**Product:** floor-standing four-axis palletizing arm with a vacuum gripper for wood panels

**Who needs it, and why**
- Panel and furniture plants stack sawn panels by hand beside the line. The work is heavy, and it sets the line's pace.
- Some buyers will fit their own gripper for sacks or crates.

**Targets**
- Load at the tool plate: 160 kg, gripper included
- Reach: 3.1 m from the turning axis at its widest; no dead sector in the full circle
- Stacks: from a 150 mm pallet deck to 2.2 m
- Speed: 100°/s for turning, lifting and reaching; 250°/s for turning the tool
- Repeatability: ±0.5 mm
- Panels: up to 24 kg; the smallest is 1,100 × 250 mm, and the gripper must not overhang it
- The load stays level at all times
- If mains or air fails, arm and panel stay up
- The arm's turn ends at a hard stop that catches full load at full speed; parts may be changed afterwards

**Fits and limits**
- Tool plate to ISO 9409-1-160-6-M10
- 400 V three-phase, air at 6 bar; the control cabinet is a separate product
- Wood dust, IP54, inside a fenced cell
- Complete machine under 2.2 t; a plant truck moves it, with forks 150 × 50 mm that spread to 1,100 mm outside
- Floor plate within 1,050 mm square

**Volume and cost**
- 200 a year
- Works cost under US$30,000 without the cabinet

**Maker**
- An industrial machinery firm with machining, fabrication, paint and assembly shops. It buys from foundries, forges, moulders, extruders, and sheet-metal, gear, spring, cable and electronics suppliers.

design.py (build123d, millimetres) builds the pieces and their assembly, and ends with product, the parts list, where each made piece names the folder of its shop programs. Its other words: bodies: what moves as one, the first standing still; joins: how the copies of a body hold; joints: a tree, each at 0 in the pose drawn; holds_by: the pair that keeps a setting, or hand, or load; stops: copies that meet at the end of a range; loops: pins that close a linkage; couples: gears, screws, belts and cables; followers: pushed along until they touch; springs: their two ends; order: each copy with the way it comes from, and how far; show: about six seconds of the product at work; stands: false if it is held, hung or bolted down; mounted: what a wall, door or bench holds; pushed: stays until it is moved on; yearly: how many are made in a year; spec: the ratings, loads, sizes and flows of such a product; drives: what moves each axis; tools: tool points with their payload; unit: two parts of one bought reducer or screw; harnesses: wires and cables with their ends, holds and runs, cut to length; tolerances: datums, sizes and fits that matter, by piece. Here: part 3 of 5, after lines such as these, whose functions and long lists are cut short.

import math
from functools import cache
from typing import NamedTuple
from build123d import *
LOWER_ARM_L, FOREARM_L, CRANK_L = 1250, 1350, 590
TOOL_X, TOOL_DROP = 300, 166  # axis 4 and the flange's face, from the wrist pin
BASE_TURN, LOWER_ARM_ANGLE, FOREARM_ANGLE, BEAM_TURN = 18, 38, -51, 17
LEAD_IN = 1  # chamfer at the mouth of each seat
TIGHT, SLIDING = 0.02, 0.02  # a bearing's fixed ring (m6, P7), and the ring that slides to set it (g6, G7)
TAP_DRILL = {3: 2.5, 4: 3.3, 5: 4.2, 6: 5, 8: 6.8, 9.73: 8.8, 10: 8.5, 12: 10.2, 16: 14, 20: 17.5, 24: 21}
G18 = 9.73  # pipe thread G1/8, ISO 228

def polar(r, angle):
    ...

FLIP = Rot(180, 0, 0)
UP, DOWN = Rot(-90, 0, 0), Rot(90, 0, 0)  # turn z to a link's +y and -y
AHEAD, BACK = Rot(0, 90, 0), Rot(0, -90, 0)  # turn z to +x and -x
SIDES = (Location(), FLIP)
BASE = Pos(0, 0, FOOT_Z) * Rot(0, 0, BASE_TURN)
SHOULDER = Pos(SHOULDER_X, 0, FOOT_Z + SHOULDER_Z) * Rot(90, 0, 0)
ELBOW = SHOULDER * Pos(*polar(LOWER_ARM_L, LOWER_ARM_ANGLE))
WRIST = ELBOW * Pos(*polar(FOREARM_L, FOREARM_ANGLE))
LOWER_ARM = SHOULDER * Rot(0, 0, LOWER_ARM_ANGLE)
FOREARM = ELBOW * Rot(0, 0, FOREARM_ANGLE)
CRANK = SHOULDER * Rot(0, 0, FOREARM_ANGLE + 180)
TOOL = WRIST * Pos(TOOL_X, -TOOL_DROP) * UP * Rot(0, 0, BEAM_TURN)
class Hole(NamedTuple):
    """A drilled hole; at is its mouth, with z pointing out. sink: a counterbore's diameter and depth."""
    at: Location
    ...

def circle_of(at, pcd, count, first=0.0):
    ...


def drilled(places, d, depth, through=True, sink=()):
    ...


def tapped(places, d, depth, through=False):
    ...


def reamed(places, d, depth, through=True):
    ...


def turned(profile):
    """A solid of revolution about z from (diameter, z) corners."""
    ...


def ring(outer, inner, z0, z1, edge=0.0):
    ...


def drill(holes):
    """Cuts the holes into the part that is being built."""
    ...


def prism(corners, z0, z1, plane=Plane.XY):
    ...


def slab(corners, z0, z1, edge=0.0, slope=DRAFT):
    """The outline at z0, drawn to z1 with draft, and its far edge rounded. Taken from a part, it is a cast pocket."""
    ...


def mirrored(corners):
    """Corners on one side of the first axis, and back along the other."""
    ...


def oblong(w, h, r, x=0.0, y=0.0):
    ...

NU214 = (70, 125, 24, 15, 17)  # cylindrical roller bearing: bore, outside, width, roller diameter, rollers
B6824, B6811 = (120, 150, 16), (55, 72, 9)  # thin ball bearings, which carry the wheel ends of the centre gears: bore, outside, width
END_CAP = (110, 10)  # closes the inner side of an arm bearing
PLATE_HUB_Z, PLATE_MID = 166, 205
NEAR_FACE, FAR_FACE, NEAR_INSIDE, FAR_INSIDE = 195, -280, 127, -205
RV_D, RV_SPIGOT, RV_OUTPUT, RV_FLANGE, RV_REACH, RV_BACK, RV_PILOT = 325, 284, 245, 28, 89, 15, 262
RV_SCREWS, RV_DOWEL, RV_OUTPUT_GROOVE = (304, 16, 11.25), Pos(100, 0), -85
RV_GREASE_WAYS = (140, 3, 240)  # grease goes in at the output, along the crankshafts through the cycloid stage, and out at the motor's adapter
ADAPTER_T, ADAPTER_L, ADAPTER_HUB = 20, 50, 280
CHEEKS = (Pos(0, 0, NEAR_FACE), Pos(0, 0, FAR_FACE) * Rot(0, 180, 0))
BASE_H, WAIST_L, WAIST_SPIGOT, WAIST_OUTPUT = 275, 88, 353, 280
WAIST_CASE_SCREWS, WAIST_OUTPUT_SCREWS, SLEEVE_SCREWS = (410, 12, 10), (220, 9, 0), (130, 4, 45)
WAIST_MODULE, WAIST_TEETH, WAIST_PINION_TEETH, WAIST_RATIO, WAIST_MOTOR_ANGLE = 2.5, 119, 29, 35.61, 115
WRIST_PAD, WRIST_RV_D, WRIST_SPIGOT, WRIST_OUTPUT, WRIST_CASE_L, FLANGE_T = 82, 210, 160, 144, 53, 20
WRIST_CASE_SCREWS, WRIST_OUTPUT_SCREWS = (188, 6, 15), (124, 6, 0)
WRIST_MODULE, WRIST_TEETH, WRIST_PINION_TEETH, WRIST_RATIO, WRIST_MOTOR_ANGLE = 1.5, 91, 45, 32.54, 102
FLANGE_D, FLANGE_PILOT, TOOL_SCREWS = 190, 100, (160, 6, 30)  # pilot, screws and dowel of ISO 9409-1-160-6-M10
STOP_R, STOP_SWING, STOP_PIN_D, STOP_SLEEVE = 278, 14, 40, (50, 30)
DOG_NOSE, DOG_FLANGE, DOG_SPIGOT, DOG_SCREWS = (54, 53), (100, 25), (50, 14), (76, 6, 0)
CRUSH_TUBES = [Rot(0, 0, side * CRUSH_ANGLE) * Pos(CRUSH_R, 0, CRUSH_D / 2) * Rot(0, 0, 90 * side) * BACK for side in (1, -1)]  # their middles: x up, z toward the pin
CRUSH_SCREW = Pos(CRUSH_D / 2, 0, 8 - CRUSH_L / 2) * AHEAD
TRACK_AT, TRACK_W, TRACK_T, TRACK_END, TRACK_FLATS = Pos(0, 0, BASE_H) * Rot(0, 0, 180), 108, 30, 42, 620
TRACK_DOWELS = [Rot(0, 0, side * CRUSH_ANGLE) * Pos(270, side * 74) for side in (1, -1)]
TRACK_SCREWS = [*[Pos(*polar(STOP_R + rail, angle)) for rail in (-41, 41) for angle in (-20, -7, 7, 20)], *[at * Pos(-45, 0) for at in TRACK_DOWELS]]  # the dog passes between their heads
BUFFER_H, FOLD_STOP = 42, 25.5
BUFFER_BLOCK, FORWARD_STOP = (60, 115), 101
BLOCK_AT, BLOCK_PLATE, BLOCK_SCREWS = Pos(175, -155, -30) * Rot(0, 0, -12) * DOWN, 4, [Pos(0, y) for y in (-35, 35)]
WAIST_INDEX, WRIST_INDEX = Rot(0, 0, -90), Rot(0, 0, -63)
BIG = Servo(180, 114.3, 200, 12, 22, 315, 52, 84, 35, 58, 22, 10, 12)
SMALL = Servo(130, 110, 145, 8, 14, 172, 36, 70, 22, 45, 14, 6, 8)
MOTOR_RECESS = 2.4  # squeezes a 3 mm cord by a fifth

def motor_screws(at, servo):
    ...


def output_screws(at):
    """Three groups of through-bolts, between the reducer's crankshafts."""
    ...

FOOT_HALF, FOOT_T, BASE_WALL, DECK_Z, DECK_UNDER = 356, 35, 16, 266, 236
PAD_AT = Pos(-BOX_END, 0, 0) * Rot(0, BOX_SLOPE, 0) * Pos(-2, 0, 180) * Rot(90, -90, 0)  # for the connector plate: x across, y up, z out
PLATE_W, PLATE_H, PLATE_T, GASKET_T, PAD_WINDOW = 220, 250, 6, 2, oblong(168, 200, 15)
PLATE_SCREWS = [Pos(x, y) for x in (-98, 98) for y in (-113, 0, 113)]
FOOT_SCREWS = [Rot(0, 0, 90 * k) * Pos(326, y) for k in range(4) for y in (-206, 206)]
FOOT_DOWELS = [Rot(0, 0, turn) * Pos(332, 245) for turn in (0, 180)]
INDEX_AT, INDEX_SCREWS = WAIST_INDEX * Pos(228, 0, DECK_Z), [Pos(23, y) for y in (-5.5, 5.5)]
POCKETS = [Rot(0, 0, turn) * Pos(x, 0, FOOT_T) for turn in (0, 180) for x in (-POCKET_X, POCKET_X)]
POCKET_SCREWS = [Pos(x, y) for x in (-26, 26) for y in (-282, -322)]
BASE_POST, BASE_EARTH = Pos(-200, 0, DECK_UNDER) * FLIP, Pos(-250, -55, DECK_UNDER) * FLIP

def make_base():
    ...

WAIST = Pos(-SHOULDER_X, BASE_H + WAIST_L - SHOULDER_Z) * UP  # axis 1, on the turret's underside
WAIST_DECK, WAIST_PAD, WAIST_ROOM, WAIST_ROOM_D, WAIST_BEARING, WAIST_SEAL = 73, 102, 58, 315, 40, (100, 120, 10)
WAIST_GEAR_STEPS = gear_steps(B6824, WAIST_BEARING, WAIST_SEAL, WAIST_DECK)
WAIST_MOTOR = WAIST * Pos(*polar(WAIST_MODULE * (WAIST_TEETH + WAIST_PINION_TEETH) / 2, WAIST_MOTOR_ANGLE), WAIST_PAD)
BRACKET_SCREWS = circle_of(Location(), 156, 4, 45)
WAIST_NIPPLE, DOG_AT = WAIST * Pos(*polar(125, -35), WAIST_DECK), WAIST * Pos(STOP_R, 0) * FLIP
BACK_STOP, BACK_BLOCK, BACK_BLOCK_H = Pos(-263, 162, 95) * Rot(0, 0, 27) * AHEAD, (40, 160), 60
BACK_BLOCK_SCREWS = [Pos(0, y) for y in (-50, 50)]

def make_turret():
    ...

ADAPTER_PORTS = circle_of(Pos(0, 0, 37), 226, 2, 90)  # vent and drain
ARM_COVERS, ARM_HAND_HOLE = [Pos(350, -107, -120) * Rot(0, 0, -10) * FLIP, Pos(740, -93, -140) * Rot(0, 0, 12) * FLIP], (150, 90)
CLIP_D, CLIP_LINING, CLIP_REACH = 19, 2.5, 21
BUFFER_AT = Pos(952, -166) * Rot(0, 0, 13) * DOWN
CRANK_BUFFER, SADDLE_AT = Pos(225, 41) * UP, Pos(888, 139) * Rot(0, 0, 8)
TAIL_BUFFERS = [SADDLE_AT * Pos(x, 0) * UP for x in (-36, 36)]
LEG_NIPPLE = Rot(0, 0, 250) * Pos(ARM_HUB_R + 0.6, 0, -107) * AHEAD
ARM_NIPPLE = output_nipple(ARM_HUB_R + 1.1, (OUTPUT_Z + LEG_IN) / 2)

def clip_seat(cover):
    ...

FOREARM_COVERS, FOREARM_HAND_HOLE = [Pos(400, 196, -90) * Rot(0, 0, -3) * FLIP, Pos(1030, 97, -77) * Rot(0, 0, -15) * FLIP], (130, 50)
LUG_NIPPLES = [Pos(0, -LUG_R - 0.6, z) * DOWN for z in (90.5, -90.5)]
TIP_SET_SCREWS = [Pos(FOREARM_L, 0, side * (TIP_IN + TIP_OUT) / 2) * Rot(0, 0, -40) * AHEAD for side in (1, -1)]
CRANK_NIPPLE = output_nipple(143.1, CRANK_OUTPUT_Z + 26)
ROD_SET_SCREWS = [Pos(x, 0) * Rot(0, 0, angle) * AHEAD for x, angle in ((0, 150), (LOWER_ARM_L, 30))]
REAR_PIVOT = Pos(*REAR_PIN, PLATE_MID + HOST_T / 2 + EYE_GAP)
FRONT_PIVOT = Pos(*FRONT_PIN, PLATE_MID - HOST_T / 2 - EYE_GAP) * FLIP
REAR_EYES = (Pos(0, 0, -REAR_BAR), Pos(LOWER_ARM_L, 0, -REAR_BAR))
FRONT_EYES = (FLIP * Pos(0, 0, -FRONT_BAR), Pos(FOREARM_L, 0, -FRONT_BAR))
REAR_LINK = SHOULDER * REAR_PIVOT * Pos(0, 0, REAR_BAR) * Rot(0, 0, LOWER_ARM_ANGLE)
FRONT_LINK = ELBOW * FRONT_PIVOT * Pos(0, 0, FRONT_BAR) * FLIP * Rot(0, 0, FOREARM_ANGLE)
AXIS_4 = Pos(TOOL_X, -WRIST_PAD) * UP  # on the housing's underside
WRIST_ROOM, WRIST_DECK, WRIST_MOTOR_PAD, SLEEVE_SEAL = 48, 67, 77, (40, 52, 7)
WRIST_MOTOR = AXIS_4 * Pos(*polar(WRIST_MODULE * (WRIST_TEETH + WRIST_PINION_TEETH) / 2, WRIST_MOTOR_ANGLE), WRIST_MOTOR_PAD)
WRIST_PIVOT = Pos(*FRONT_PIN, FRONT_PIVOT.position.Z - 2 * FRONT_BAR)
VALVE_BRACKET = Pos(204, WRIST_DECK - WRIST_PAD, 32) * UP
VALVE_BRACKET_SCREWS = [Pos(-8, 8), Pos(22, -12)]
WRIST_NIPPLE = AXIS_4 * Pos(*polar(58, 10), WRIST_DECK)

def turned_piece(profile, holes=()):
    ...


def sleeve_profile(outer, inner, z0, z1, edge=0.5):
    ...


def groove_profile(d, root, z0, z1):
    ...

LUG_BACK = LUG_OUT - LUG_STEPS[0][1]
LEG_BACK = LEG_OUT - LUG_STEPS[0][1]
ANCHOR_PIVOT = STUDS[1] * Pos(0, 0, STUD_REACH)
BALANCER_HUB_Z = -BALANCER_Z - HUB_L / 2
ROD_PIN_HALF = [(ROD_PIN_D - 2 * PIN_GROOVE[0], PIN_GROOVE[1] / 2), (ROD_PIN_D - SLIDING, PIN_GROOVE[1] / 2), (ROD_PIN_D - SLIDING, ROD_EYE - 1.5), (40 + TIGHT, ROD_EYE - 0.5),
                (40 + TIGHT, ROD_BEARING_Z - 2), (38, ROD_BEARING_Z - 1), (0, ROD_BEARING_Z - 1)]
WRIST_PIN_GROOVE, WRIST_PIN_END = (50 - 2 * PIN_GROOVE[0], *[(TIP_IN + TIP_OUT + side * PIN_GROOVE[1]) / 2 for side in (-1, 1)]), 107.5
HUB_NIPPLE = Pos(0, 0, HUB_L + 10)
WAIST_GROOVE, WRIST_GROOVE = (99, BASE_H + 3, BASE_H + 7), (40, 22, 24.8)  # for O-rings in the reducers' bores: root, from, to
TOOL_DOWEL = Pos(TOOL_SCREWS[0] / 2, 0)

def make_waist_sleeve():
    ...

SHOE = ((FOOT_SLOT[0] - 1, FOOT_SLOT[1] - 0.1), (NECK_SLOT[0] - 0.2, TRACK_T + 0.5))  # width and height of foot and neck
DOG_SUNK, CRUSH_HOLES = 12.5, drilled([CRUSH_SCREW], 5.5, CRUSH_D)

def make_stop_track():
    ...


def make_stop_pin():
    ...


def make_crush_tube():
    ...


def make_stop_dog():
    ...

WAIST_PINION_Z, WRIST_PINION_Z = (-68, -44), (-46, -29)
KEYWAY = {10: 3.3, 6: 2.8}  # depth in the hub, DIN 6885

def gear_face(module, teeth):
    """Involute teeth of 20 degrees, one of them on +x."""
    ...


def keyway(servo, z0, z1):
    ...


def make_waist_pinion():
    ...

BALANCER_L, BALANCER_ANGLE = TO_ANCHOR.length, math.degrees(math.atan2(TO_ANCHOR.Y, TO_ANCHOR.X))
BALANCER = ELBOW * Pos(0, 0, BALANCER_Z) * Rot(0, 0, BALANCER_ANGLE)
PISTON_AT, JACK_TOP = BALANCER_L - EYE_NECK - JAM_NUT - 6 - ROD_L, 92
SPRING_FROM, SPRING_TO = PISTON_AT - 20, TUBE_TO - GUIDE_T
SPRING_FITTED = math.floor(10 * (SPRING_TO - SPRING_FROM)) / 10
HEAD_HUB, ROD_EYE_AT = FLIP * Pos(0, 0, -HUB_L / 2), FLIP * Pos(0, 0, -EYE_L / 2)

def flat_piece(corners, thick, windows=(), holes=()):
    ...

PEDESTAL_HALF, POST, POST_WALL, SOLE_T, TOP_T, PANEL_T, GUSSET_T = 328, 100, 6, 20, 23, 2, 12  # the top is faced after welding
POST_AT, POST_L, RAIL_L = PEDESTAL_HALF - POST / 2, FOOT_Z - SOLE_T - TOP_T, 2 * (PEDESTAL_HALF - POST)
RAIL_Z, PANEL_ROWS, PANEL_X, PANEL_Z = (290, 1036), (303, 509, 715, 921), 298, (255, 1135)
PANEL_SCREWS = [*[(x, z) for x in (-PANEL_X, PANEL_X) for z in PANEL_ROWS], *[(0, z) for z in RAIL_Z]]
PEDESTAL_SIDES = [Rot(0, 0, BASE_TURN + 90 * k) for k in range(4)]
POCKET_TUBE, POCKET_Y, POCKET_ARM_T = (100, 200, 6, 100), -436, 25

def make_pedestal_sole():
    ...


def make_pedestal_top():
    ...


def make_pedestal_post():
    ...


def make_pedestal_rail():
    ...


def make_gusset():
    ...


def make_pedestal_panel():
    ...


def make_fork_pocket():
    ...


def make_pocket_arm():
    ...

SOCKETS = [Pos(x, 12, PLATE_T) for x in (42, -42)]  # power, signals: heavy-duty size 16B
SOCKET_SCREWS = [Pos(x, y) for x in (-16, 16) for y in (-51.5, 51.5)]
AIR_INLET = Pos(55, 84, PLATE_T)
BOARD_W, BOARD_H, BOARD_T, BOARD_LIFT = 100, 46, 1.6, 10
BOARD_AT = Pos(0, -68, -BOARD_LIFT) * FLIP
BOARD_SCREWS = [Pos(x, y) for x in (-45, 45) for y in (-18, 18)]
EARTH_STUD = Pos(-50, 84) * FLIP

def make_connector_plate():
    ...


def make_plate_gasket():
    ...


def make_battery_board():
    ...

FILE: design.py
# Bent strips: the corners of their middle line
SHEET_T, BRACKET_T = 3, 5
BEND_R = {SHEET_T: 4, BRACKET_T: 6}
LID_HALF, GROMMET_D, GROMMET_BORE = 72, 75, 34.5  # the harness bracket is also the lid of the waist sleeve
HARNESS_BRACKET, HARNESS_BRACKET_W = [(-LID_HALF, 2.5), (131, 2.5), (179, 125)], 36
HARNESS_BRACKET_HOLES = [*drilled([Pos(0, 0, BRACKET_T) * at for at in BRACKET_SCREWS], 6.6, BRACKET_T), *drilled([Pos(0, 0, BRACKET_T)], GROMMET_D, BRACKET_T)]
VALVE_BRACKET_LINE, VALVE_BRACKET_X = [(40, 2.5), (-36.5, 2.5), (-36.5, 105)], (92, 168)
VALVE_FOOT = [(-66, 24, 3), (-18, 24, 3), (-18, -26, 3), (VALVE_BRACKET_X[0], -26, 0), *[(x, -40, 0) for x in VALVE_BRACKET_X], (VALVE_BRACKET_X[1], -2, 3), (30, -2, 6), (30, 40, 3), (-66, 40, 3)]
VALVE_AT = Pos(130, -34, 74) * Rot(90, 0, 0)  # the ejector with its valves, on the bracket: y up, the body toward -z
VALVE_SCREWS = [Pos(-24, -30), Pos(24, 20)]
VALVE_BRACKET_TAPS = tapped([VALVE_AT * at * Pos(0, 0, BRACKET_T) for at in VALVE_SCREWS], 4, BRACKET_T, True)
INDEX_LINE, INDEX_W, INDEX_NOTCH = [(1.5, 42), (1.5, 1.5), (32, 1.5)], 24, 3


def bent_section(line, thick=SHEET_T):
    """The corners of a strip's section, from those of its middle line."""
    points = [Vector(*p) for p in line]
    ways = [(b - a).normalized() for a, b in zip(points, points[1:])]
    corners = {1: [], -1: []}
    for point, a, b in zip(points, [ways[0], *ways], [*ways, ways[-1]]):
        shift, turn = Vector(-a.Y - b.Y, a.X + b.X) * (thick / 2 / (1 + a.dot(b))), a.cross(b).Z
        for side, row in corners.items():
            row.append((point.X + side * shift.X, point.Y + side * shift.Y, 0 if abs(turn) < 1e-9 else BEND_R[thick] + thick * (side * turn < 0)))
    return [*corners[1], *reversed(corners[-1])]


def lid_outline(end):
    return mirrored([(end, HARNESS_BRACKET_W / 2, 0), (LID_HALF, HARNESS_BRACKET_W / 2, 8), (LID_HALF, LID_HALF, 16), (-LID_HALF, LID_HALF, 16)])


def make_harness_bracket():
    with BuildPart() as bracket:
        add(prism(bent_section(HARNESS_BRACKET, BRACKET_T), -LID_HALF, LID_HALF, Plane.XZ))
        add(prism(lid_outline(190), 0, 130), mode=Mode.INTERSECT)
        drill(HARNESS_BRACKET_HOLES)
    return bracket.part


def make_lid_gasket():
    holes = [*drilled([Pos(0, 0, GASKET_T) * at for at in BRACKET_SCREWS], 6.6, GASKET_T), *drilled([Pos(0, 0, GASKET_T)], 122, GASKET_T)]
    return flat_piece(oblong(2 * LID_HALF, 2 * LID_HALF, 16), GASKET_T, holes=holes)


def make_index_strip():
    with BuildPart() as strip:
        add(prism(bent_section(INDEX_LINE), -INDEX_W / 2, INDEX_W / 2, Plane.XZ))
        top = INDEX_LINE[0][1]
        add(prism([(-INDEX_NOTCH, top, 0), (0, top - INDEX_NOTCH, 0), (INDEX_NOTCH, top, 0)], -1, SHEET_T + 1, Plane.YZ), mode=Mode.SUBTRACT)
        drill(drilled([Pos(0, 0, SHEET_T) * at for at in INDEX_SCREWS], 5.5, SHEET_T))
    return strip.part


def make_valve_bracket():
    with BuildPart() as bracket:
        add(prism(bent_section(VALVE_BRACKET_LINE, BRACKET_T), -70, 170, Plane.YZ))
        add(prism(VALVE_FOOT, 0, 130), mode=Mode.INTERSECT)
        drill([*drilled([Pos(0, 0, BRACKET_T) * at for at in VALVE_BRACKET_SCREWS], 6.6, BRACKET_T), *VALVE_BRACKET_TAPS])
    return bracket.part


# ---------------------------------------------------------------- suction beam, from the flange's face
DISC_T, BEAM_HALF, BEAM_W, BEAM_TOP, BEAM_KNEE, BEAM_FLOOR, FLOOR_T, FRAME_T, SKIN_T = 16, 496, 130, 100, -268, -313, 5, 5, 2
CUP_X, CUP_Y, HOSE_Z = (152, 305, 458), 42.5, 28
CUPS = [Pos(a * x, b * CUP_Y, BEAM_FLOOR - FLOOR_T) for a in (1, -1) for b in (1, -1) for x in CUP_X]
CUP_STROKE, INNER_CUPS = 20, range(0, len(CUPS), len(CUP_X))
BEAM_DISC = [(34, 1 - DISC_T), (36, -DISC_T), (FLANGE_D - 2, -DISC_T), (FLANGE_D, 1 - DISC_T), (FLANGE_D, -1), (FLANGE_D - 2, 0), (FLANGE_PILOT - 0.06, 0), (FLANGE_PILOT - 0.06, 4), (FLANGE_PILOT - 2, 5), (38, 5), (34, 3)]
BEAM_DISC_HOLES = [*drilled(circle_of(Location(), *TOOL_SCREWS), 11, DISC_T), Hole(TOOL_DOWEL, 10.05, DISC_T, "ream")]
ROOF_LINE = [(side * x, z) for side in (-1, 1) for x, z in [(BEAM_TOP, -DISC_T - SHEET_T / 2), (BEAM_HALF - SHEET_T / 2, BEAM_KNEE), (BEAM_HALF - SHEET_T / 2, BEAM_FLOOR)][::side]]
ROOF_OUTSIDE, ROOF_INSIDE = bent_section(ROOF_LINE)[:6], bent_section(ROOF_LINE)[6:]
KEY_WAYS = [at for at in circle_of(Location(), *TOOL_SCREWS) if abs(at.position.Y) < BEAM_W / 2]  # the flange screws that a key reaches through the beam
SKIN_SCREWS = [(0, -34), *[(side * x, z) for side in (-1, 1) for x, z in ((292, -155), (482, -288), (232, -301))]]
FRAME_WINDOWS = [[(side * x, z, 12) for x, z in ((14, -46), (92, -46), (458, -280), (14, -288))] for side in (-1, 1)]
FRAME_HOLES = tapped([Pos(x, z, FRAME_T) for x, z in SKIN_SCREWS], 5, FRAME_T, True)
MANIFOLD, MANIFOLD_X = (30, 108, 46), 27
SENSOR_AT, SENSOR_POST, SENSOR_POST_L = Pos(0, 0, BEAM_FLOOR - FLOOR_T), Pos(-30, 0, BEAM_FLOOR), 120
MANIFOLD_PORTS = [Pos(a * MANIFOLD[0] / 2, b * (CUP_Y - 14 * k), HOSE_Z) * Rot(0, 90 * a, 0) for a in (1, -1) for b in (1, -1) for k in range(3)]
MANIFOLD_TOP = Pos(0, 0, MANIFOLD[2])
MANIFOLD_END = Pos(0, MANIFOLD[1] / 2, HOSE_Z) * UP
MANIFOLD_SCREWS = [Pos(0, y) * FLIP for y in (-34, 34)]
MANIFOLD_HOLES = [Hole(MANIFOLD_END, TAP_DRILL[G18], 100, through=False), *tapped([MANIFOLD_END], G18, 8), *tapped(MANIFOLD_PORTS, 5, 13, True), *tapped([MANIFOLD_TOP], G18, 15), *tapped(MANIFOLD_SCREWS, 6, 13)]


def make_beam_disc():
    return turned_piece(BEAM_DISC, BEAM_DISC_HOLES)


def make_beam_roof():
    with BuildPart() as roof:
        add(prism(bent_section(ROOF_LINE), -BEAM_W / 2, BEAM_W / 2, Plane.XZ))
        drill([*drilled([Pos(0, 0, -DISC_T)], 50, SHEET_T), *drilled([Pos(0, 0, -DISC_T) * at for at in KEY_WAYS], 22, SHEET_T)])
    return roof.part


def make_beam_floor():
    top = lambda places: [Pos(at.position.X, at.position.Y, FLOOR_T) for at in places]
    holes = [*drilled(top([*CUPS, SENSOR_AT]), 16.5, FLOOR_T), *drilled(top(KEY_WAYS), 22, FLOOR_T), *drilled(top([SENSOR_POST, *[Pos(MANIFOLD_X, 0) * at for at in MANIFOLD_SCREWS]]), 6.6, FLOOR_T)]
    return flat_piece(oblong(2 * BEAM_HALF, BEAM_W, 0), FLOOR_T, holes=holes)


def make_beam_frame():
    return flat_piece(ROOF_INSIDE, FRAME_T, FRAME_WINDOWS, FRAME_HOLES)


def make_beam_cover():
    return flat_piece(ROOF_OUTSIDE, SKIN_T, holes=drilled([Pos(x, z, SKIN_T) for x, z in SKIN_SCREWS], 5.5, SKIN_T))


def make_manifold():
    with BuildPart() as manifold:
        Box(*MANIFOLD, align=(Align.CENTER, Align.CENTER, Align.MIN))
        for hole in MANIFOLD_HOLES:
            drill([hole])
    return manifold.part


# ---------------------------------------------------------------- bought parts
def hexagon(flats, z0, z1):
    return prism([(*polar(flats / math.sqrt(3), 60 * k), 0) for k in range(6)], z0, z1)


def joined(solids, less=()):
    with BuildPart() as unit:
        for solid in solids:
            add(solid)
        for solid in less:
            add(solid, mode=Mode.SUBTRACT)
    return unit.part


@cache
def screw(standard, d, length):
    """ISO 4762 cap screws, ISO 7380 button screws, DIN 7984 low heads and ISO 4026 set screws."""
    shank = [(0, -length), (d - 1.2, -length), (d, 0.6 - length), (d, 0)]
    if standard == "ISO4026":
        return joined([turned([*shank, (0, 0)])], [hexagon(d / 2, -d / 2, 1)])
    if standard == "ISO7380":
        head, high = {5: 9.5, 6: 10.5, 8: 14, 10: 17.5}[d], 0.55 * d
        top = [(head, 0), (head, 0.15 * high), (0.9 * head, 0.4 * high), (0.7 * head, 0.75 * high), (0.45 * head, high)]
    else:
        head, high = {3: 5.5, 4: 7, 5: 8.5, 6: 10, 8: 13, 10: 16, 12: 18, 16: 24, 20: 30}[d], d if standard == "ISO4762" else 7
        top = [(head, 0), (head, 0.9 * high), (head - 0.2 * high, high)]
    return joined([turned([*shank, *top, (0, high)])], [hexagon((0.62 if standard == "ISO7380" else 0.8) * d, 0.45 * high, high + 1)])


def nut(d, flats, high):
    return joined([hexagon(flats, 0, high)], [ring(d, 0, -1, high + 1)])


def washer(outer, inner, thick):
    return joined([ring(outer, inner, 0, thick)])


def dowel(d, length):
    return turned_piece(sleeve_profile(d, 0, 0, length, 1))


def o_ring(inner, cord):
    return joined([Solid.make_torus((inner + cord) / 2, cord / 2)])


def make_slotted_nut():
    return joined([turned([(35, 0), (44, 0), (52, 2.3), (52, 9), (35, 9)])], [Rot(0, 0, 90 * k) * prism(oblong(4, 5, 0, 26), -1, 10) for k in range(4)])


def raceway(size, z, side):
    """Diameter of a taper bearing's outer (1) or inner (-1) raceway, or of its rollers' circle (0)."""
    return (size[0] + size[1]) / 2 + side * size[4] + (z - size[3] / 2) * 0.36


def rollers(size):
    """They are drawn with the ring that is pressed"""
    _, _, _, wide, roller, count = size
    lean = math.atan(0.18)
    one = Pos(raceway(size, wide / 2 + 0.5, 0) / 2, 0, wide / 2 + 0.5) * Rot(0, math.degrees(lean), 0) * ring(roller * math.cos(lean), 0, 1.5 - wide / 2, wide / 2 - 1.5)
    return [Rot(0, 0, 360 * (k + 0.5) / count) * one for k in range(count)]


def outer_ring(size, pressed=False):
    _, outside, _, wide, _, _ = size
    side = 0.94 if pressed else 1.01
    cup = turned([(raceway(size, 0, side), 0), (outside - 1, 0), (outside, 0.5), (outside, wide), (raceway(size, wide, side), wide)])
    return joined([cup, rollers(size)] if pressed else [cup])


def inner_ring(size, pressed=False):
    inside, _, total, wide, _, _ = size
    rib, side = raceway(size, wide, -0.3), -0.94 if pressed else -1.01
    cone = turned([(inside, 1), (raceway(size, 1, side), 1), (raceway(size, wide + 1, side), wide + 1), (rib, wide + 1), (rib, total), (inside + 1, total), (inside, total - 0.5)])
    return joined([cone, rollers(size)] if pressed else [cone])


def make_crank_bearing_outer_ring():
    """With its rollers."""
    inside, outside, wide, roller, count = NU214
    circle = (inside + outside) / 2
    shell = turned([(circle + 9, 0), (outside - 1, 0), (outside, 0.5), (outside, wide), (circle + 9, wide), *groove_profile(circle + 9, circle + roller - 0.6, wide - 4, 4)])
    return joined([shell, [at * ring(roller, 0, 4.5, wide - 4.5) for at in circle_of(Location(), circle, count, 10)]])


def make_crank_bearing_inner_ring():
    inside, outside, wide, roller, _ = NU214
    return turned_piece(sleeve_profile((inside + outside) / 2 - roller - 0.06, inside, 0, wide, 1))


def ball_outer_ring(size):
    inside, outside, wide = size
    circle, ball = (inside + outside) / 2, 0.3 * (outside - inside)
    return joined([ring(outside, circle + 0.7 * ball, 0, wide, 0.5), Pos(0, 0, wide / 2) * Solid.make_torus(circle / 2, ball / 2)])


def ball_inner_ring(size):
    inside, outside, wide = size
    circle, ball = (inside + outside) / 2, 0.3 * (outside - inside)
    return joined([ring(circle - 0.7 * ball, inside, 0, wide)], [Pos(0, 0, wide / 2) * Solid.make_torus(circle / 2, ball / 2 + 0.03)])


def make_end_cap():
    d, wide = END_CAP
    return turned_piece([(0, 0), (d - 1, 0), (d + 0.1, 1), (d + 0.1, wide - 1), (d - 1, wide), (d - 5, wide), (d - 5, 2), (0, 2)])


def lip_seal(d, outside, wide):
    """DIN 3760 type A; its back is z = 0."""
    return turned_piece([(outside - 1, 0), (outside + 0.1, 0.1 * wide), (outside + 0.1, 0.9 * wide), (outside - 1, wide), (outside - 5, wide), (outside - 5, 0.28 * wide), (d + 0.65 * wide, 0.28 * wide),
                         (d + 0.75 * wide, 0.9 * wide), (d + 0.45 * wide, 0.9 * wide), (d, 0.7 * wide), (d + 0.42 * wide, 0.28 * wide), (d + 0.44 * wide, 0)])


def o_ring_groove(d, z):
    return [(d, z - 2), (d - 5, z - 2), (d - 5, z + 2), (d, z + 2)]


def race(d, z0, z1, z2, z3, play=0.0):
    return [(d + play, z0), (d + play, z1 - play / 2), (d + 10 + play, z1 - play / 2), (d + 10 + play, z2 + play / 2), (d + play, z2 + play / 2), (d + play, z3)]


def make_shoulder_reducer_case():
    return turned_piece([(RV_SPIGOT - 2, -66), (RV_SPIGOT, -65), (RV_SPIGOT, -RV_FLANGE), (RV_D, -RV_FLANGE), (RV_D, 0), (RV_PILOT, 0), *o_ring_groove(RV_PILOT, 7), (RV_PILOT, RV_BACK),
                         *race(RV_OUTPUT, -66, -50, -5, RV_BACK, 0.1)[::-1]], drilled(circle_of(Location(), *RV_SCREWS), 13, RV_FLANGE))


def make_shoulder_reducer_carrier():
    return turned_piece([(0, -RV_REACH), (RV_OUTPUT, -RV_REACH), *o_ring_groove(RV_OUTPUT, RV_OUTPUT_GROOVE), *race(RV_OUTPUT, 0, -50, -5, RV_BACK)[1:], (56, RV_BACK), (56, -20), (30.2, -20), (30.2, -82), (0, -82)],
                        [*drilled(output_screws(Pos(0, 0, RV_BACK)), 17, RV_BACK + RV_REACH, sink=(26, 19)), *reamed([Pos(0, 0, -RV_REACH) * RV_DOWEL * FLIP], 12, 16, False),
                         *drilled(circle_of(Pos(0, 0, RV_BACK), *RV_GREASE_WAYS), 16, RV_BACK + RV_REACH)])


def make_input_gear():
    """On its motor."""
    body = turned([(13, -115), (30, -115), (30, -66), (52, -66), (52, -BIG.shoulder), (BIG.shaft, -BIG.shoulder), (BIG.shaft, -60), (13, -60)])
    return joined([body], [keyway(BIG, -60, 0)])


# The upright reducers are filled from above and drained at the foot of their cases
WAIST_DRAIN, WRIST_DRAIN = Rot(0, 0, 85) * Pos(217, 0, -72) * AHEAD, Rot(0, 0, 105) * Pos(WRIST_RV_D / 2 - 1, 0, -44) * AHEAD


def drain_way(at, depth):
    return [Hole(at * Pos(0, 0, 1), G18, depth, "tap", True, (15, 1))]


def reducer_case(profile, holes, index, *plates):
    """index: where the line is cut that marks the axis's zero."""
    return joined([turned_piece(profile, holes), *plates], [index * prism(oblong(2, 1, 0), 0, 16)])


def make_waist_reducer_case():
    rating_plate = ring(452, 448, -42, -10) & Rot(0, 0, 22) * prism(oblong(40, 80, 0, 225), -50, 0)
    return reducer_case([(434, -83), (436, -82), (436, -53), (448, -53), (450, -52), (450, 0), (WAIST_SPIGOT, 0), *o_ring_groove(WAIST_SPIGOT, 7), (WAIST_SPIGOT, 15), *race(WAIST_OUTPUT, -83, -65, -5, 15, 0.1)[::-1]],
                        [*drilled([at * FLIP for at in circle_of(Pos(0, 0, -83), *WAIST_CASE_SCREWS)], 13, 83, sink=(20, 45)), *drain_way(WAIST_DRAIN, 78)], WAIST_INDEX * Pos(225, 0, -53), rating_plate)


WAIST_CARRIER_HOLES = tapped([at * FLIP for at in circle_of(Pos(0, 0, -WAIST_L - 5), *WAIST_OUTPUT_SCREWS)], 16, 32)
WRIST_OUTPUT_Z = WRIST_PAD - TOOL_DROP + FLANGE_T - 3
WRIST_CARRIER_HOLES = tapped(circle_of(Pos(0, 0, WRIST_OUTPUT_Z) * FLIP, *WRIST_OUTPUT_SCREWS), 10, 23)


def gear_seat(d, floor, step, top):
    """A carrier's bore, open above: the centre gear comes loose, and slides in until its collar lies on the step."""
    corners = race(d, floor, step, top, top, 0.1)[:3]
    wide = corners[-1][0]
    return [*corners, (wide, top - LEAD_IN), (wide + 2 * LEAD_IN, top)]


def make_waist_reducer_carrier():
    return turned_piece([(104, -WAIST_L - 1), (107, -WAIST_L - 5), *race(WAIST_OUTPUT, -WAIST_L - 5, -65, -5, 15), *gear_seat(134, -30.1, -22, 15)[::-1], (104, -30.1)], WAIST_CARRIER_HOLES)


def gear_journal(bearing, wheel, at):
    """The corners of a centre gear's hub above its wheel: a shoulder, and the bearing's seat from the height at."""
    d, _, wide = bearing
    return [(d + 4, wheel), (d + 4, at), (d + TIGHT, at), (d + TIGHT, at + wide - 1), (d - 1, at + wide - 0.5), (0, at + wide - 0.5)]


def make_waist_centre_gear():
    """Its wheel is dished round the turret's bearing boss."""
    teeth = Pos(0, 0, 35) * Solid.extrude(gear_face(WAIST_MODULE, WAIST_TEETH), (0, 0, 20)) - ring(204, 0, 30, 60)
    return joined([teeth, turned([(0, -30), *race(134, -30, -22, -6, 22), (226, 22), (250, 36), *gear_journal(B6824, 36, WAIST_BEARING)])], [ring(104, 0, -31, 60)])


def make_wrist_reducer_case():
    return reducer_case([(WRIST_RV_D - 2, -WRIST_CASE_L), (WRIST_RV_D, 1 - WRIST_CASE_L), (WRIST_RV_D, 0), (WRIST_SPIGOT, 0), *o_ring_groove(WRIST_SPIGOT, 5), (WRIST_SPIGOT, 10),
                         *race(WRIST_OUTPUT, -WRIST_CASE_L, -42, -6, 10, 0.1)[::-1]],
                        [*drilled(circle_of(Location(), *WRIST_CASE_SCREWS), 9, WRIST_CASE_L), *drain_way(WRIST_DRAIN, 33)], WRIST_INDEX * Pos(WRIST_RV_D / 2, 0, -WRIST_CASE_L))


def make_wrist_reducer_carrier():
    return turned_piece([(43, WRIST_OUTPUT_Z + 3), (45, WRIST_OUTPUT_Z), *race(WRIST_OUTPUT, WRIST_OUTPUT_Z, -42, -6, 10), *gear_seat(58, -20.1, -14, 10)[::-1], (43, -20.1)], WRIST_CARRIER_HOLES)


def make_wrist_centre_gear():
    return joined([Pos(0, 0, 32) * Solid.extrude(gear_face(WRIST_MODULE, WRIST_TEETH), (0, 0, 14)), turned([(0, -20), *race(58, -20, -14, -4, 34), *gear_journal(B6811, 34, WRIST_ROOM)])], [ring(43, 0, -21, 60)])


# A servo stands on z = 0 with its shaft down and its sockets toward -y.
POWER_PLUG, ENCODER_PLUG = (23, 30, 36, 48), (17, 22, 28, 38)  # thread, nut, height and reach of the elbow


def servo_sockets(servo):
    return Pos(0, -servo.square / 2 - 22, servo.body - 60) * DOWN, Pos(0, -servo.square / 2 - 6, servo.body + servo.cap / 2) * DOWN


def servo_eye(servo):
    return Pos(0, servo.square / 2, servo.body - 28) * UP


def servo_bearing_seats(servo):
    return Pos(0, 0, 1), Pos(0, 0, servo.body - 16)


def servo_frame(servo):
    half, notch, room = servo.square / 2, servo.pcd / math.sqrt(8) - 0.75 * servo.screw - 2, 0.8 * servo.square
    quarter = [(half, -notch + 4, 3), (half, notch - 4, 3), (notch, notch, 8)]
    section = [(*tuple(Vector(x, y).rotate(Axis.Z, 90 * k))[:2], r) for k in range(4) for x, y, r in quarter]
    with BuildPart() as frame:
        add(prism(oblong(servo.square, servo.square, 14), 0, servo.flange))
        add(prism(section, servo.flange, servo.body))
        chamfer(frame.faces().sort_by(Axis.Z)[-1].edges(), 2)
        for z in (servo.flange + 20, 0.72 * servo.body):  # seams of the end shields
            add(prism(oblong(200, 200, 0), z, z + 1.5).cut(prism([(0.985 * x, 0.985 * y, r) for x, y, r in section], 0, servo.body)), mode=Mode.SUBTRACT)
        add([Rot(0, 0, turn) * prism(oblong(4, 5, 0, half, k * notch / 3), servo.flange + 30, 0.72 * servo.body - 8) for turn in (90, 180, 270) for k in range(-2, 3)], mode=Mode.SUBTRACT)
        add([ring(servo.spigot, 0, -5, 0), ring(servo.cap_d, 0, servo.body - 4, servo.body + servo.cap, 3)])
        add(ring(servo.cap_d + 2, servo.cap_d - 1.5, servo.body + servo.cap - 11, servo.body + servo.cap - 10), mode=Mode.SUBTRACT)  # seam of the encoder's lid
        add(Pos(half, 0, 0.38 * servo.body) * AHEAD * prism(oblong(60, 22, 2), -3, 0.6))  # rating plate
        add([at * screw("ISO4762", 6, 8) for at in circle_of(Pos(0, 0, servo.body), 0.7 * servo.square, 4, 45)])
        add([at * screw("ISO4762", 3, 4) for at in circle_of(Pos(0, 0, servo.body + servo.cap), servo.cap_d - 14, 4, 45)])
        add(prism(oblong(36, 20, 2), servo.body + servo.cap - 1, servo.body + servo.cap + 0.5))  # the encoder's plate
        for at, (thread, wide, _, _), deep in zip(servo_sockets(servo), (POWER_PLUG, ENCODER_PLUG), (26, half - servo.cap_d / 2 + 14)):
            add([at * prism(oblong(wide + 6, wide + 6, 3), -deep, -12), at * ring(thread, 0, -12, 0)])
        add([ring(room, 0, servo.flange + 2, servo.body - 20), ring(servo.cap_d - 10, 0, servo.body + 4, servo.body + servo.cap - 5), ring(servo.shaft + 6, 0, -6, servo.body + 5),
             *[at * ring(2 * servo.shaft, 0, 0, 12) for at in servo_bearing_seats(servo)], servo_eye(servo) * ring(8, 0, -servo.square / 11, 1)], mode=Mode.SUBTRACT)
        drill(drilled(motor_screws(Pos(0, 0, servo.flange), servo), 1.125 * servo.screw, servo.flange))
    return frame.part


def servo_stator(servo):
    outer, inner, z0, z1 = 0.8 * servo.square, 0.5 * servo.square, servo.flange + 6, 0.7 * servo.body
    return turned_piece([(inner + 6, z0), (outer - 12, z0), (outer - 12, z0 + 14), (outer, z0 + 14), (outer, z1 - 14), (outer - 12, z1 - 14), (outer - 12, z1), (inner + 6, z1), (inner, z1 - 14), (inner, z0 + 14)])


def servo_rotor(servo):
    journal, magnets, z0, z1, end = servo.shaft + 5, 0.5 * servo.square - 1.6, servo.flange + 20, 0.7 * servo.body - 14, servo.body + 20
    shaft = turned([(0, -servo.shaft_l), (servo.shaft - 2, -servo.shaft_l), (servo.shaft, 1 - servo.shaft_l), (servo.shaft, -servo.shoulder), (journal, -servo.shoulder), (journal, z0), (magnets, z0), (magnets, z1),
                    (journal, z1), (journal, servo.body), (9, servo.body), (9, end), (0, end)])
    key = Solid.make_box(6, servo.key, servo.shaft_l - servo.shoulder - 6, Plane((servo.shaft / 2 + KEYWAY[servo.key] - 6.3, -servo.key / 2, 3 - servo.shaft_l)))
    return joined([shaft, key], [ring(servo.end_screw, 0, -servo.shaft_l - 1, 28 - servo.shaft_l)])


def servo_brake(servo):
    outer, inner, z0, z1 = 0.72 * servo.square, servo.shaft + 6, 0.73 * servo.body, servo.body - 20
    return turned_piece([(inner, z0), (outer, z0), (outer, z0 + 3), (outer - 16, z0 + 3), (outer - 16, z0 + 8), (outer, z0 + 8), (outer, z1), (inner, z1)])


def servo_encoder(servo):
    d, z = servo.cap_d - 20, servo.body + 4
    return turned_piece([(9.2, z), (d, z), (d, z + 14), (d - 12, z + 14), (d - 12, z + 19), (d, z + 19), (d, z + 21), (0, z + 21), (0, z + 17), (9.2, z + 17)])


def servo_bearing(servo):
    return washer(2 * servo.shaft, servo.shaft + 5.05, 12)


def angled_plug(thread, wide, high, reach):
    """On a socket's mouth; the cable leaves toward +x."""
    body, knee = wide - 5, wide / 2
    bend = Solid.revolve(Face(Wire.make_circle(body / 2 - 0.5, Plane((0, 0, high - knee)))), 90, Axis((knee, 0, high - knee), (0, 1, 0)))
    tail = Pos(0, 0, high) * AHEAD * turned([(0, knee - 1), (body, knee - 1), (body, reach - 16), (body + 2, reach - 16), (body + 2, reach - 4), (body - 4, reach), (0, reach)])
    return joined([turned([(0, 0), (thread, 0), (thread, -8), (wide, -8), (wide, 10), (body, 12), (body, high - knee + 1), (0, high - knee + 1)]), bend, tail])


def make_eye_bolt():
    return joined([turned([(0, -13), (8, -13), (8, 0), (20, 0), (20, 3), (14, 9), (0, 9)]), Pos(0, 0, 21) * AHEAD * Solid.make_torus(14, 4)])


def make_grease_nipple():
    return joined([hexagon(11, 0, 3), turned([(2.5, -5.5), (G18, -5.5), (G18, 0), (6, 3), (4.9, 5.8), (6.5, 6.8), (6.5, 7.9), (3.2, 10.5), (0, 10.5), (0, 3), (2.5, 3)])])


def make_screw_plug():
    return joined([turned([(0, -6), (G18, -6), (G18, 0), (14, 0), (14, 3), (0, 3)])], [hexagon(5, -2, 4)])


def make_buffer():
    return turned_piece([(0, -14), (10, -14), (10, 0), (50, 0), (50, 26), (46, 34), (36, BUFFER_H - 2), (0, BUFFER_H)])


def block_buffer(size, high, places):
    """Its screws bear on the steel plate in its foot."""
    return joined([slab(oblong(*size, 6), 0, high, 3, 1)], [at * ring(d, 0, z, high + 1) for at in places for d, z in ((9, -1), (15, BLOCK_PLATE))])


def make_buffer_block():
    return block_buffer(BUFFER_BLOCK, BUFFER_H, BLOCK_SCREWS)


def make_back_block():
    return block_buffer(BACK_BLOCK, BACK_BLOCK_H, BACK_BLOCK_SCREWS)


def make_breather():
    return joined([ring(G18, 0, -6, 0), hexagon(13, 0, 4), turned([(0, 4), (11, 4), (8, 14), (0, 14)])], [ring(5, 0, -7, 11)])


def make_sensor_post():
    return joined([hexagon(10, 0, SENSOR_POST_L)], [ring(6, 0, -1, 14), ring(6, 0, SENSOR_POST_L - 14, SENSOR_POST_L + 1)])


def standoff(d, flats, length, stud):
    return joined([hexagon(flats, 0, length), ring(d, 0, -stud, 0)], [ring(d, 0, length - 2.3 * d, length + 1)])


def make_base_socket():
    return joined([prism(oblong(43, 113, 4), 0, 4), prism(oblong(38, 90, 4), 4, 28), prism(oblong(34, 84, 3), -12, 0)], [at * ring(4.5, 0, -1, 5) for at in SOCKET_SCREWS])


def make_cable_hood():
    return joined([slab(oblong(43, 94, 6), 22, 80, 4, 1), ring(30, 0, 80, 100, 2)], [prism(oblong(38, 90, 4), 20, 28)])


def make_air_inlet():
    return joined([hexagon(22, 0, 6), ring(16, 0, -18, 0), ring(20, 0, 6, 18)], [ring(6, 0, -19, 19)])


EJECTOR_T = 22
EJECTOR_PORTS = {name: Pos(x, y, -EJECTOR_T / 2) * turn for name, x, y, turn in (("vacuum", -22, 63, UP), ("supply", -52, -37, BACK), ("socket", -50, -14, BACK))}


def make_ejector():
    """With its two solenoids on top, and the silencer below."""
    block = lambda w, h, x, y: prism(oblong(w, h, 2, x, y), -EJECTOR_T, 0)
    stubs = [EJECTOR_PORTS[name] * ring(d, 0, -16, 0) for name, d in (("vacuum", 15), ("supply", 15), ("socket", 12))]
    return joined([block(76, 98, 0, 0), block(15, 30, 6, 60), block(15, 30, 24, 60), stubs, Pos(10, 0, -EJECTOR_T / 2) * DOWN * ring(18, 0, 45, 64, 1)],
                  [[at * ring(4.5, 0, -EJECTOR_T - 1, 1) for at in VALVE_SCREWS], [EJECTOR_PORTS[name] * ring(6, 0, -20, 1) for name in ("vacuum", "supply")]])


def make_rotary_fitting():
    return joined([ring(G18, 0, -6, 0), hexagon(17, 0, 10), ring(15, 0, 10, 32)], [ring(5, 0, -7, 33)])


def make_panel_sensor():
    return joined([ring(20, 0, -82, -5, 1), hexagon(22, -6, 0), ring(16, 0, 0, 14), ring(8, 0, 14, 22)])


def make_cable_clip():
    outside = CLIP_D + 2 * CLIP_LINING
    loop = Pos(0, CLIP_REACH, outside / 2) * AHEAD
    return joined([prism(oblong(15, CLIP_REACH + 5, 0, 0, CLIP_REACH / 2 - 5.5), 0, 2), loop * ring(outside, 0, -9, 9)], [loop * ring(CLIP_D, 0, -10, 10), ring(6.6, 0, -1, 3)])


def make_grommet():
    return turned_piece([(GROMMET_BORE, -16), (GROMMET_D - 8, -16), (GROMMET_D + 4, -2), *groove_profile(GROMMET_D + 4, GROMMET_D, 0, BRACKET_T)[:3], (GROMMET_D + 10, BRACKET_T), (GROMMET_D + 8, BRACKET_T + 3),
                         (GROMMET_BORE + 12, BRACKET_T + 3), (GROMMET_BORE, -6)])


def make_push_fitting():
    return joined([ring(5, 0, -4, 0), hexagon(10, 0, 5), ring(10, 0, 5, 18)], [ring(2.5, 0, -5, 19)])


def make_push_elbow():
    return joined([ring(5, 0, -4, 0), hexagon(8, 0, 3), prism(oblong(11, 11, 2), 3, 15), Pos(0, 0, 9) * AHEAD * ring(10, 0, 0, 20)], [ring(2.5, 0, -5, 9), Pos(0, 0, 9) * AHEAD * ring(4, 0, -2, 21)])


def make_cup_sleeve():
    return joined([ring(16, 0, 0, 16), hexagon(24, -8, 0), hexagon(19, CUP_STROKE - 77, -8)], [ring(12.1, 0, -77, 17)])


def make_cup_plunger():
    return turned_piece([(G18, -86), (17, -86), (17, -77), (12, -77), (12, 16), (15, 16), (15, 24), (5, 24), (5, 18), (4, 18), (4, -79), (G18, -79)])


def make_cup_fitting():
    """Screwed into the plunger; the cup's neck lies between its hexagon and its bead."""
    return joined([hexagon(17, -92, -86), turned([(0, -80), (G18, -80), (G18, -90), (11, -90), (11, -100), (15.5, -100), (15.5, -101), (12, -103), (0, -103)])], [ring(3, 0, -104, -79)])


def make_suction_cup():
    outside = [(20, -92), (24, -99), (71, -112), (71, -115), (50, -121), (75, -130)]
    return turned_piece([*outside, *[(d - 8, z) for d, z in outside[:1:-1]], (16, -102), (16, -100), (11, -100), (11, -92)])

# ---------------------------------------------------------------- where the copies stand
AXIS_1_AT, AXIS_4_AT, PLATE = SHOULDER * WAIST, WRIST * AXIS_4, BASE * PAD_AT * Pos(0, 0, GASKET_T)
CHEEKS_AT = [SHOULDER * at for at in CHEEKS]
CARRIERS = [LOWER_ARM * CHEEKS[0], CRANK * Pos(0, 0, FAR_FACE) * FLIP]
SERVOS = [SHOULDER * WAIST_MOTOR * Rot(0, 0, 180), *[at * Pos(0, 0, ADAPTER_L) for at in CHEEKS_AT]]
ROTORS = [SHOULDER * WAIST_MOTOR * Rot(0, 0, WAIST_MOTOR_ANGLE), *SERVOS[1:]]
WRIST_SERVO, WRIST_ROTOR = WRIST * WRIST_MOTOR, WRIST * WRIST_MOTOR * Rot(0, 0, WRIST_MOTOR_ANGLE)
ALL_SERVOS = [*[(at, BIG) for at in SERVOS], (WRIST_SERVO, SMALL)]
POWER_PLUGS = [at * servo_sockets(servo)[0] * Rot(0, 0, turn) for (at, servo), turn in zip(ALL_SERVOS, (-100, -115, -75, -135))]
ENCODER_PLUGS = [at * servo_sockets(servo)[1] * Rot(0, 0, turn) for (at, servo), turn in zip(ALL_SERVOS, (-125, -130, -55, -130))]
PUSH_ROD = SHOULDER * Pos(*polar(-CRANK_L, FOREARM_ANGLE)) * Rot(0, 0, LOWER_ARM_ANGLE)
ROD_PINS = [CRANK * Pos(CRANK_L, 0), FOREARM * Pos(-CRANK_L, 0)]
ROD_EARS = [at * side for at in ROD_PINS for side in SIDES]
ELBOW_SHAFTS = [LOWER_ARM * Pos(LOWER_ARM_L, 0) * side for side in SIDES]
ARM_BEARINGS = [LOWER_ARM * FLIP * Pos(0, 0, LEG_BACK), *[at * Pos(0, 0, LUG_BACK) for at in ELBOW_SHAFTS]]
HUBS = [ELBOW * Pos(0, 0, PLATE_HUB_Z), BALANCER * HEAD_HUB]
RETAINERS = [at * Pos(0, 0, z) for at, z in zip(ELBOW_SHAFTS, (PLATE_HUB_Z, BALANCER_HUB_Z))]
WRIST_PINS = [WRIST * side for side in SIDES]
PINS = [SHOULDER * REAR_PIVOT, SHOULDER * ANCHOR_PIVOT, ELBOW * REAR_PIVOT, ELBOW * FRONT_PIVOT, WRIST * WRIST_PIVOT]
EYES = [REAR_LINK * REAR_EYES[0], BALANCER * Pos(BALANCER_L, 0) * ROD_EYE_AT, REAR_LINK * REAR_EYES[1], *[FRONT_LINK * at for at in FRONT_EYES]]
TUBE, PISTON_PLACE = BALANCER * AHEAD, BALANCER * AHEAD * Pos(0, 0, PISTON_AT)
SPRINGS = TUBE * Pos(0, 0, (SPRING_FROM + SPRING_TO - SPRING_FITTED) / 2)
HAND_HOLES = [*[(LOWER_ARM, at, ARM_HAND_HOLE) for at in ARM_COVERS], *[(FOREARM, at, FOREARM_HAND_HOLE) for at in FOREARM_COVERS]]
COVERS, CLIPS = [arm * at for arm, at, _ in HAND_HOLES], [arm * clip_seat(at) for arm, at, _ in HAND_HOLES]
LID, STOP_PIN_AT = AXIS_1_AT * Pos(0, 0, WAIST_DECK + GASKET_T), BASE * TRACK_AT * Rot(0, 0, STOP_SWING) * Pos(STOP_R, 0, 0.05)
SET_SCREWS = [*[PUSH_ROD * at * Pos(0, 0, ROD_PIN_HALF[0][0] / 2) for at in ROD_SET_SCREWS], *[FOREARM * at * Pos(0, 0, WRIST_PIN_GROOVE[0] / 2) for at in TIP_SET_SCREWS]]  # their tips
BUFFERS = [LOWER_ARM * at for at in (BUFFER_AT, CRANK_BUFFER, *TAIL_BUFFERS)]
EARTH_POINTS = [PLATE * EARTH_STUD, BASE * BASE_EARTH * Rot(0, 0, 180)]
VALVE = WRIST * VALVE_BRACKET * VALVE_AT
MANIFOLD_AT = TOOL * Pos(MANIFOLD_X, 0, BEAM_FLOOR)
BEAM_SIDES = [TOOL * Rot(0, 0, turn) * Pos(0, -BEAM_W / 2) * DOWN for turn in (0, 180)]
CUP_TOPS = [TOOL * at * Pos(0, 0, 24) * Rot(0, 0, 180 * (at.position.X > 0)) for at in CUPS]
OUTER_CUPS = [k for k in range(len(CUPS)) if k not in INNER_CUPS]
PANELS = [side * Pos(0, -PEDESTAL_HALF) * DOWN for side in PEDESTAL_SIDES]
NIPPLES = [SHOULDER * WAIST_NIPPLE, LOWER_ARM * ARM_NIPPLE, CRANK * CRANK_NIPPLE, WRIST * WRIST_NIPPLE,  # the reducers'
           LOWER_ARM * LEG_NIPPLE, *[FOREARM * at for at in LUG_NIPPLES], *[at * HUB_NIPPLE for at in RETAINERS]]  # the main bearings', whose seals point their lips outward and let old grease by
DRAINS = [AXIS_1_AT * WAIST_DRAIN, *[at * ADAPTER_PORTS[1] for at in CHEEKS_AT], AXIS_4_AT * WRIST_DRAIN]
VENTS = [at * ADAPTER_PORTS[0] for at in CHEEKS_AT]
# Class 12.9 (button heads 10.9), set in anaerobic thread locker, which also seals those that reach a grease room
SCREWS = {
    "Panel screw": ("ISO7380", 6, 12), "Foot screw": ("ISO4762", 20, 60), "Pocket screw": ("ISO4762", 12, 50), "Waist case screw": ("ISO4762", 12, 55), "Waist output screw": ("ISO4762", 16, 60),
    "Sleeve screw": ("ISO4762", 6, 20), "Servo screw": ("ISO4762", 12, 40), "Waist pinion screw": ("DIN7984", 12, 35), "Input gear screw": ("ISO4762", 12, 80), "Output screw": ("ISO4762", 16, 110),
    "Adapter screw": ("ISO4762", 12, 70), "Shaft screw": ("ISO4762", 10, 25), "Retainer screw": ("ISO7380", 8, 25), "Hub cap screw": ("ISO4762", 8, 20), "Rod cap screw": ("ISO4762", 6, 20),
    "Stud screw": ("ISO4762", 10, 35), "Link pin screw": ("ISO4762", 6, 16), "Link cap screw": ("ISO4762", 6, 16), "Wrist cap screw": ("ISO4762", 6, 16), "Tube screw": ("ISO7380", 10, 20),
    "Wrist case screw": ("ISO4762", 8, 65), "Wrist servo screw": ("ISO4762", 8, 25), "Wrist pinion screw": ("ISO7380", 8, 20), "Flange screw": ("ISO4762", 10, 25), "Tool screw": ("ISO4762", 10, 35),
    "Cover screw": ("ISO7380", 5, 10), "Bracket screw": ("ISO4762", 6, 12), "Valve screw": ("ISO4762", 4, 30), "Plate screw": ("ISO7380", 6, 16), "Socket screw": ("ISO4762", 4, 10),
    "Board screw": ("ISO4762", 3, 6), "Earth screw": ("ISO4762", 6, 8), "Beam screw": ("ISO7380", 5, 8), "Manifold screw": ("ISO4762", 6, 16), "Lid screw": ("ISO4762", 6, 14),
    "Clip screw": ("ISO4762", 6, 12), "Track screw": ("ISO4762", 12, 50), "Dog screw": ("ISO4762", 12, 35), "Index screw": ("ISO7380", 5, 10), "Set screw": ("ISO4026", 12, 25), "Jack screw": ("ISO4026", 16, 80),
    "Crush tube screw": ("ISO7380", 5, 40), "Block screw": ("ISO7380", 8, 16), "Liner screw": ("ISO4762", 4, 10), "Post screw": ("ISO4762", 6, 16),
}


def each(places, piece, z=0.0):
    return [at * Pos(0, 0, z) * piece for at in places]


def screws(name, places, z=0.0):
    return each(places, screw(*SCREWS[name]), z)


def screw_circles(name, places, pattern, z=0.0):
    return screws(name, [spot for at in places for spot in circle_of(at, *pattern)], z)


def back_to_back(places, backs):
    return [spot for at in places for spot in (at * Pos(0, 0, backs[0]) * FLIP, at * Pos(0, 0, backs[1]))]


if __name__ == "__main__":
    assembly = Compound(children=[
        PEDESTAL_SIDES[0] * make_pedestal_sole(),  # Pedestal sole-1
        *each([side * Pos(POST_AT, -POST_AT, SOLE_T) for side in PEDESTAL_SIDES], make_pedestal_post()),  # Pedestal post
        *each([side * Pos(-RAIL_L / 2, -POST_AT, z) * AHEAD for side in PEDESTAL_SIDES for z in RAIL_Z], make_pedestal_rail()),  # Pedestal rail
        *each([side * Pos(PEDESTAL_HALF, y + GUSSET_T / 2, SOLE_T) * DOWN for side in PEDESTAL_SIDES for y in (-POST_AT, POST_AT)], make_gusset()),  # Gusset
        BASE * Pos(0, 0, -TOP_T) * make_pedestal_top(),  # Pedestal top-1
        *each([BASE * at for at in FOOT_DOWELS], dowel(16, 40), -20),  # Foot dowel
        *each(PANELS, make_pedestal_panel()),  # Pedestal panel
        *screws("Panel screw", [at * Pos(x, z) for at in PANELS for x, z in PANEL_SCREWS], PANEL_T),  # Panel screw

        BASE * make_base(),  # Base-1
        *screws("Foot screw", [BASE * at for at in FOOT_SCREWS], FOOT_T),  # Foot screw
        *each([BASE * at for at in POCKETS], make_pocket_arm()),  # Pocket arm
        *each([BASE * at * Pos(-50, POCKET_Y, POCKET_ARM_T + 50) * AHEAD for at in POCKETS], make_fork_pocket()),  # Fork pocket
        *screws("Pocket screw", [BASE * at * spot for at in POCKETS for spot in POCKET_SCREWS], POCKET_ARM_T),  # Pocket screw
        BASE * TRACK_AT * make_stop_track(),  # Stop track-1
        *each([BASE * TRACK_AT * at for at in TRACK_DOWELS], dowel(20, 50), -20),  # Track dowel
        *screws("Track screw", [BASE * TRACK_AT * at for at in TRACK_SCREWS], TRACK_T),  # Track screw
        *each([BASE * TRACK_AT * at for at in CRUSH_TUBES], make_crush_tube()),  # Crush tube
        *screws("Crush tube screw", [BASE * TRACK_AT * at * CRUSH_SCREW for at in CRUSH_TUBES]),  # Crush tube screw
        STOP_PIN_AT * make_stop_pin(),  # Stop pin-1
        STOP_PIN_AT * Pos(0, 0, SHOE[1][1]) * washer(STOP_SLEEVE[0], STOP_PIN_D - 1, STOP_SLEEVE[1]),  # Stop sleeve-1
        BASE * INDEX_AT * make_index_strip(),  # Index strip-1
        *screws("Index screw", [BASE * INDEX_AT * at for at in INDEX_SCREWS], SHEET_T),  # Index screw
        BASE * BASE_POST * standoff(8, 13, 120, 12),  # Tie post-1
        BASE * PAD_AT * make_plate_gasket(),  # Plate gasket-1
        PLATE * make_connector_plate(),  # Connector plate-1
        *screws("Plate screw", [PLATE * at for at in PLATE_SCREWS], PLATE_T),  # Plate screw
        *each([PLATE * at for at in SOCKETS], make_base_socket()),  # Base socket
        *each([PLATE * at for at in SOCKETS], make_cable_hood()),  # Cable hood
        *screws("Socket screw", [PLATE * at * spot for at in SOCKETS for spot in SOCKET_SCREWS], 4),  # Socket screw
        PLATE * AIR_INLET * make_air_inlet(),  # Air inlet-1
        *each(EARTH_POINTS, washer(11, 6.4, 0.7)),  # Earth lock washer
        *screws("Earth screw", EARTH_POINTS, 0.7),  # Earth screw
        PLATE * BOARD_AT * make_battery_board(),  # Battery board-1
        *each([PLATE * BOARD_AT * at for at in BOARD_SCREWS], standoff(3, 5.5, BOARD_LIFT, 6), -BOARD_LIFT),  # Board standoff
        *screws("Board screw", [PLATE * BOARD_AT * at for at in BOARD_SCREWS], BOARD_T),  # Board screw

        AXIS_1_AT * make_waist_reducer_case(),  # Waist reducer case-1
        AXIS_1_AT * Rot(0, 0, BASE_TURN) * make_waist_reducer_carrier(),  # Waist reducer carrier-1
        AXIS_1_AT * Rot(0, 0, WAIST_MOTOR_ANGLE) * make_waist_centre_gear(),  # Waist centre gear-1
        AXIS_1_AT * Pos(0, 0, WAIST_BEARING) * ball_outer_ring(B6824),  # Waist gear bearing outer ring-1
        AXIS_1_AT * Pos(0, 0, WAIST_BEARING) * ball_inner_ring(B6824),  # Waist gear bearing inner ring-1
        AXIS_1_AT * Pos(0, 0, 7) * o_ring(WAIST_SPIGOT - 5, 3),  # Waist O-ring-1
        *screws("Waist case screw", [at * FLIP for at in circle_of(AXIS_1_AT, *WAIST_CASE_SCREWS)], 38),  # Waist case screw
        *screws("Waist output screw", [at * FLIP for at in circle_of(BASE, *WAIST_OUTPUT_SCREWS)], -DECK_UNDER),  # Waist output screw
        BASE * make_waist_sleeve(),  # Waist sleeve-1
        BASE * Pos(0, 0, sum(WAIST_GROOVE[1:]) / 2) * o_ring(WAIST_GROOVE[0], 3),  # Waist sleeve O-ring-1
        *screw_circles("Sleeve screw", [BASE * FLIP], SLEEVE_SCREWS, 8 - DECK_UNDER),  # Sleeve screw
        AXIS_1_AT * Pos(0, 0, WAIST_GEAR_STEPS[2][1]) * FLIP * lip_seal(*WAIST_SEAL),  # Waist seal-1
        SHOULDER * make_turret(),  # Turret-1
        SHOULDER * DOG_AT * make_stop_dog(),  # Stop dog-1
        *screw_circles("Dog screw", [SHOULDER * DOG_AT], DOG_SCREWS, DOG_FLANGE[1] - DOG_SUNK),  # Dog screw
        ROTORS[0] * make_waist_pinion(),  # Waist pinion-1
        ROTORS[0] * Pos(0, 0, WAIST_PINION_Z[0] - 4) * washer(44, 13.5, 4),  # Waist pinion washer-1
        *screws("Waist pinion screw", [ROTORS[0] * FLIP], 4 - WAIST_PINION_Z[0]),  # Waist pinion screw
        LID * Pos(0, 0, -GASKET_T) * make_lid_gasket(),  # Lid gasket-1
        LID * make_harness_bracket(),  # Harness bracket-1
        LID * make_grommet(),  # Grommet-1
        *screws("Lid screw", [LID * at for at in BRACKET_SCREWS], BRACKET_T),  # Lid screw

        *each(SERVOS, servo_frame(BIG)),  # Servo frame
        *each(SERVOS, servo_stator(BIG)),  # Servo stator
        *each(ROTORS, servo_rotor(BIG)),  # Servo rotor
        *each(SERVOS, servo_brake(BIG)),  # Servo brake
        *each(SERVOS, servo_encoder(BIG)),  # Servo encoder
        *each([at * seat for at in SERVOS for seat in servo_bearing_seats(BIG)], servo_bearing(BIG)),  # Servo bearing
        *each(SERVOS, o_ring(math.ceil(BIG.spigot), 3), -MOTOR_RECESS / 2),  # Motor O-ring
        *screws("Servo screw", [spot for at in SERVOS for spot in motor_screws(at, BIG)], BIG.flange),  # Servo screw
        *each([at * servo_eye(BIG) for at in SERVOS[1:]], make_eye_bolt()),  # Eye bolt
        *each(POWER_PLUGS, angled_plug(*POWER_PLUG)),  # Power plug
        *each(ENCODER_PLUGS, angled_plug(*ENCODER_PLUG)),  # Encoder plug

        *each(CHEEKS_AT, make_shoulder_reducer_case()),  # Shoulder reducer case
        *each(CARRIERS, make_shoulder_reducer_carrier()),  # Shoulder reducer carrier
        *each(ROTORS[1:], make_input_gear()),  # Input gear
        *screws("Input gear screw", [at * FLIP for at in ROTORS[1:]], 115),  # Input gear screw
        *each(CHEEKS_AT, o_ring(RV_PILOT - 5, 3), 7),  # Shoulder O-ring
        *each(CARRIERS, o_ring(RV_OUTPUT - 5, 3), RV_OUTPUT_GROOVE),  # Output O-ring
        *each([at * RV_DOWEL for at in CARRIERS], dowel(12, 30), -RV_REACH - 14),  # Output dowel
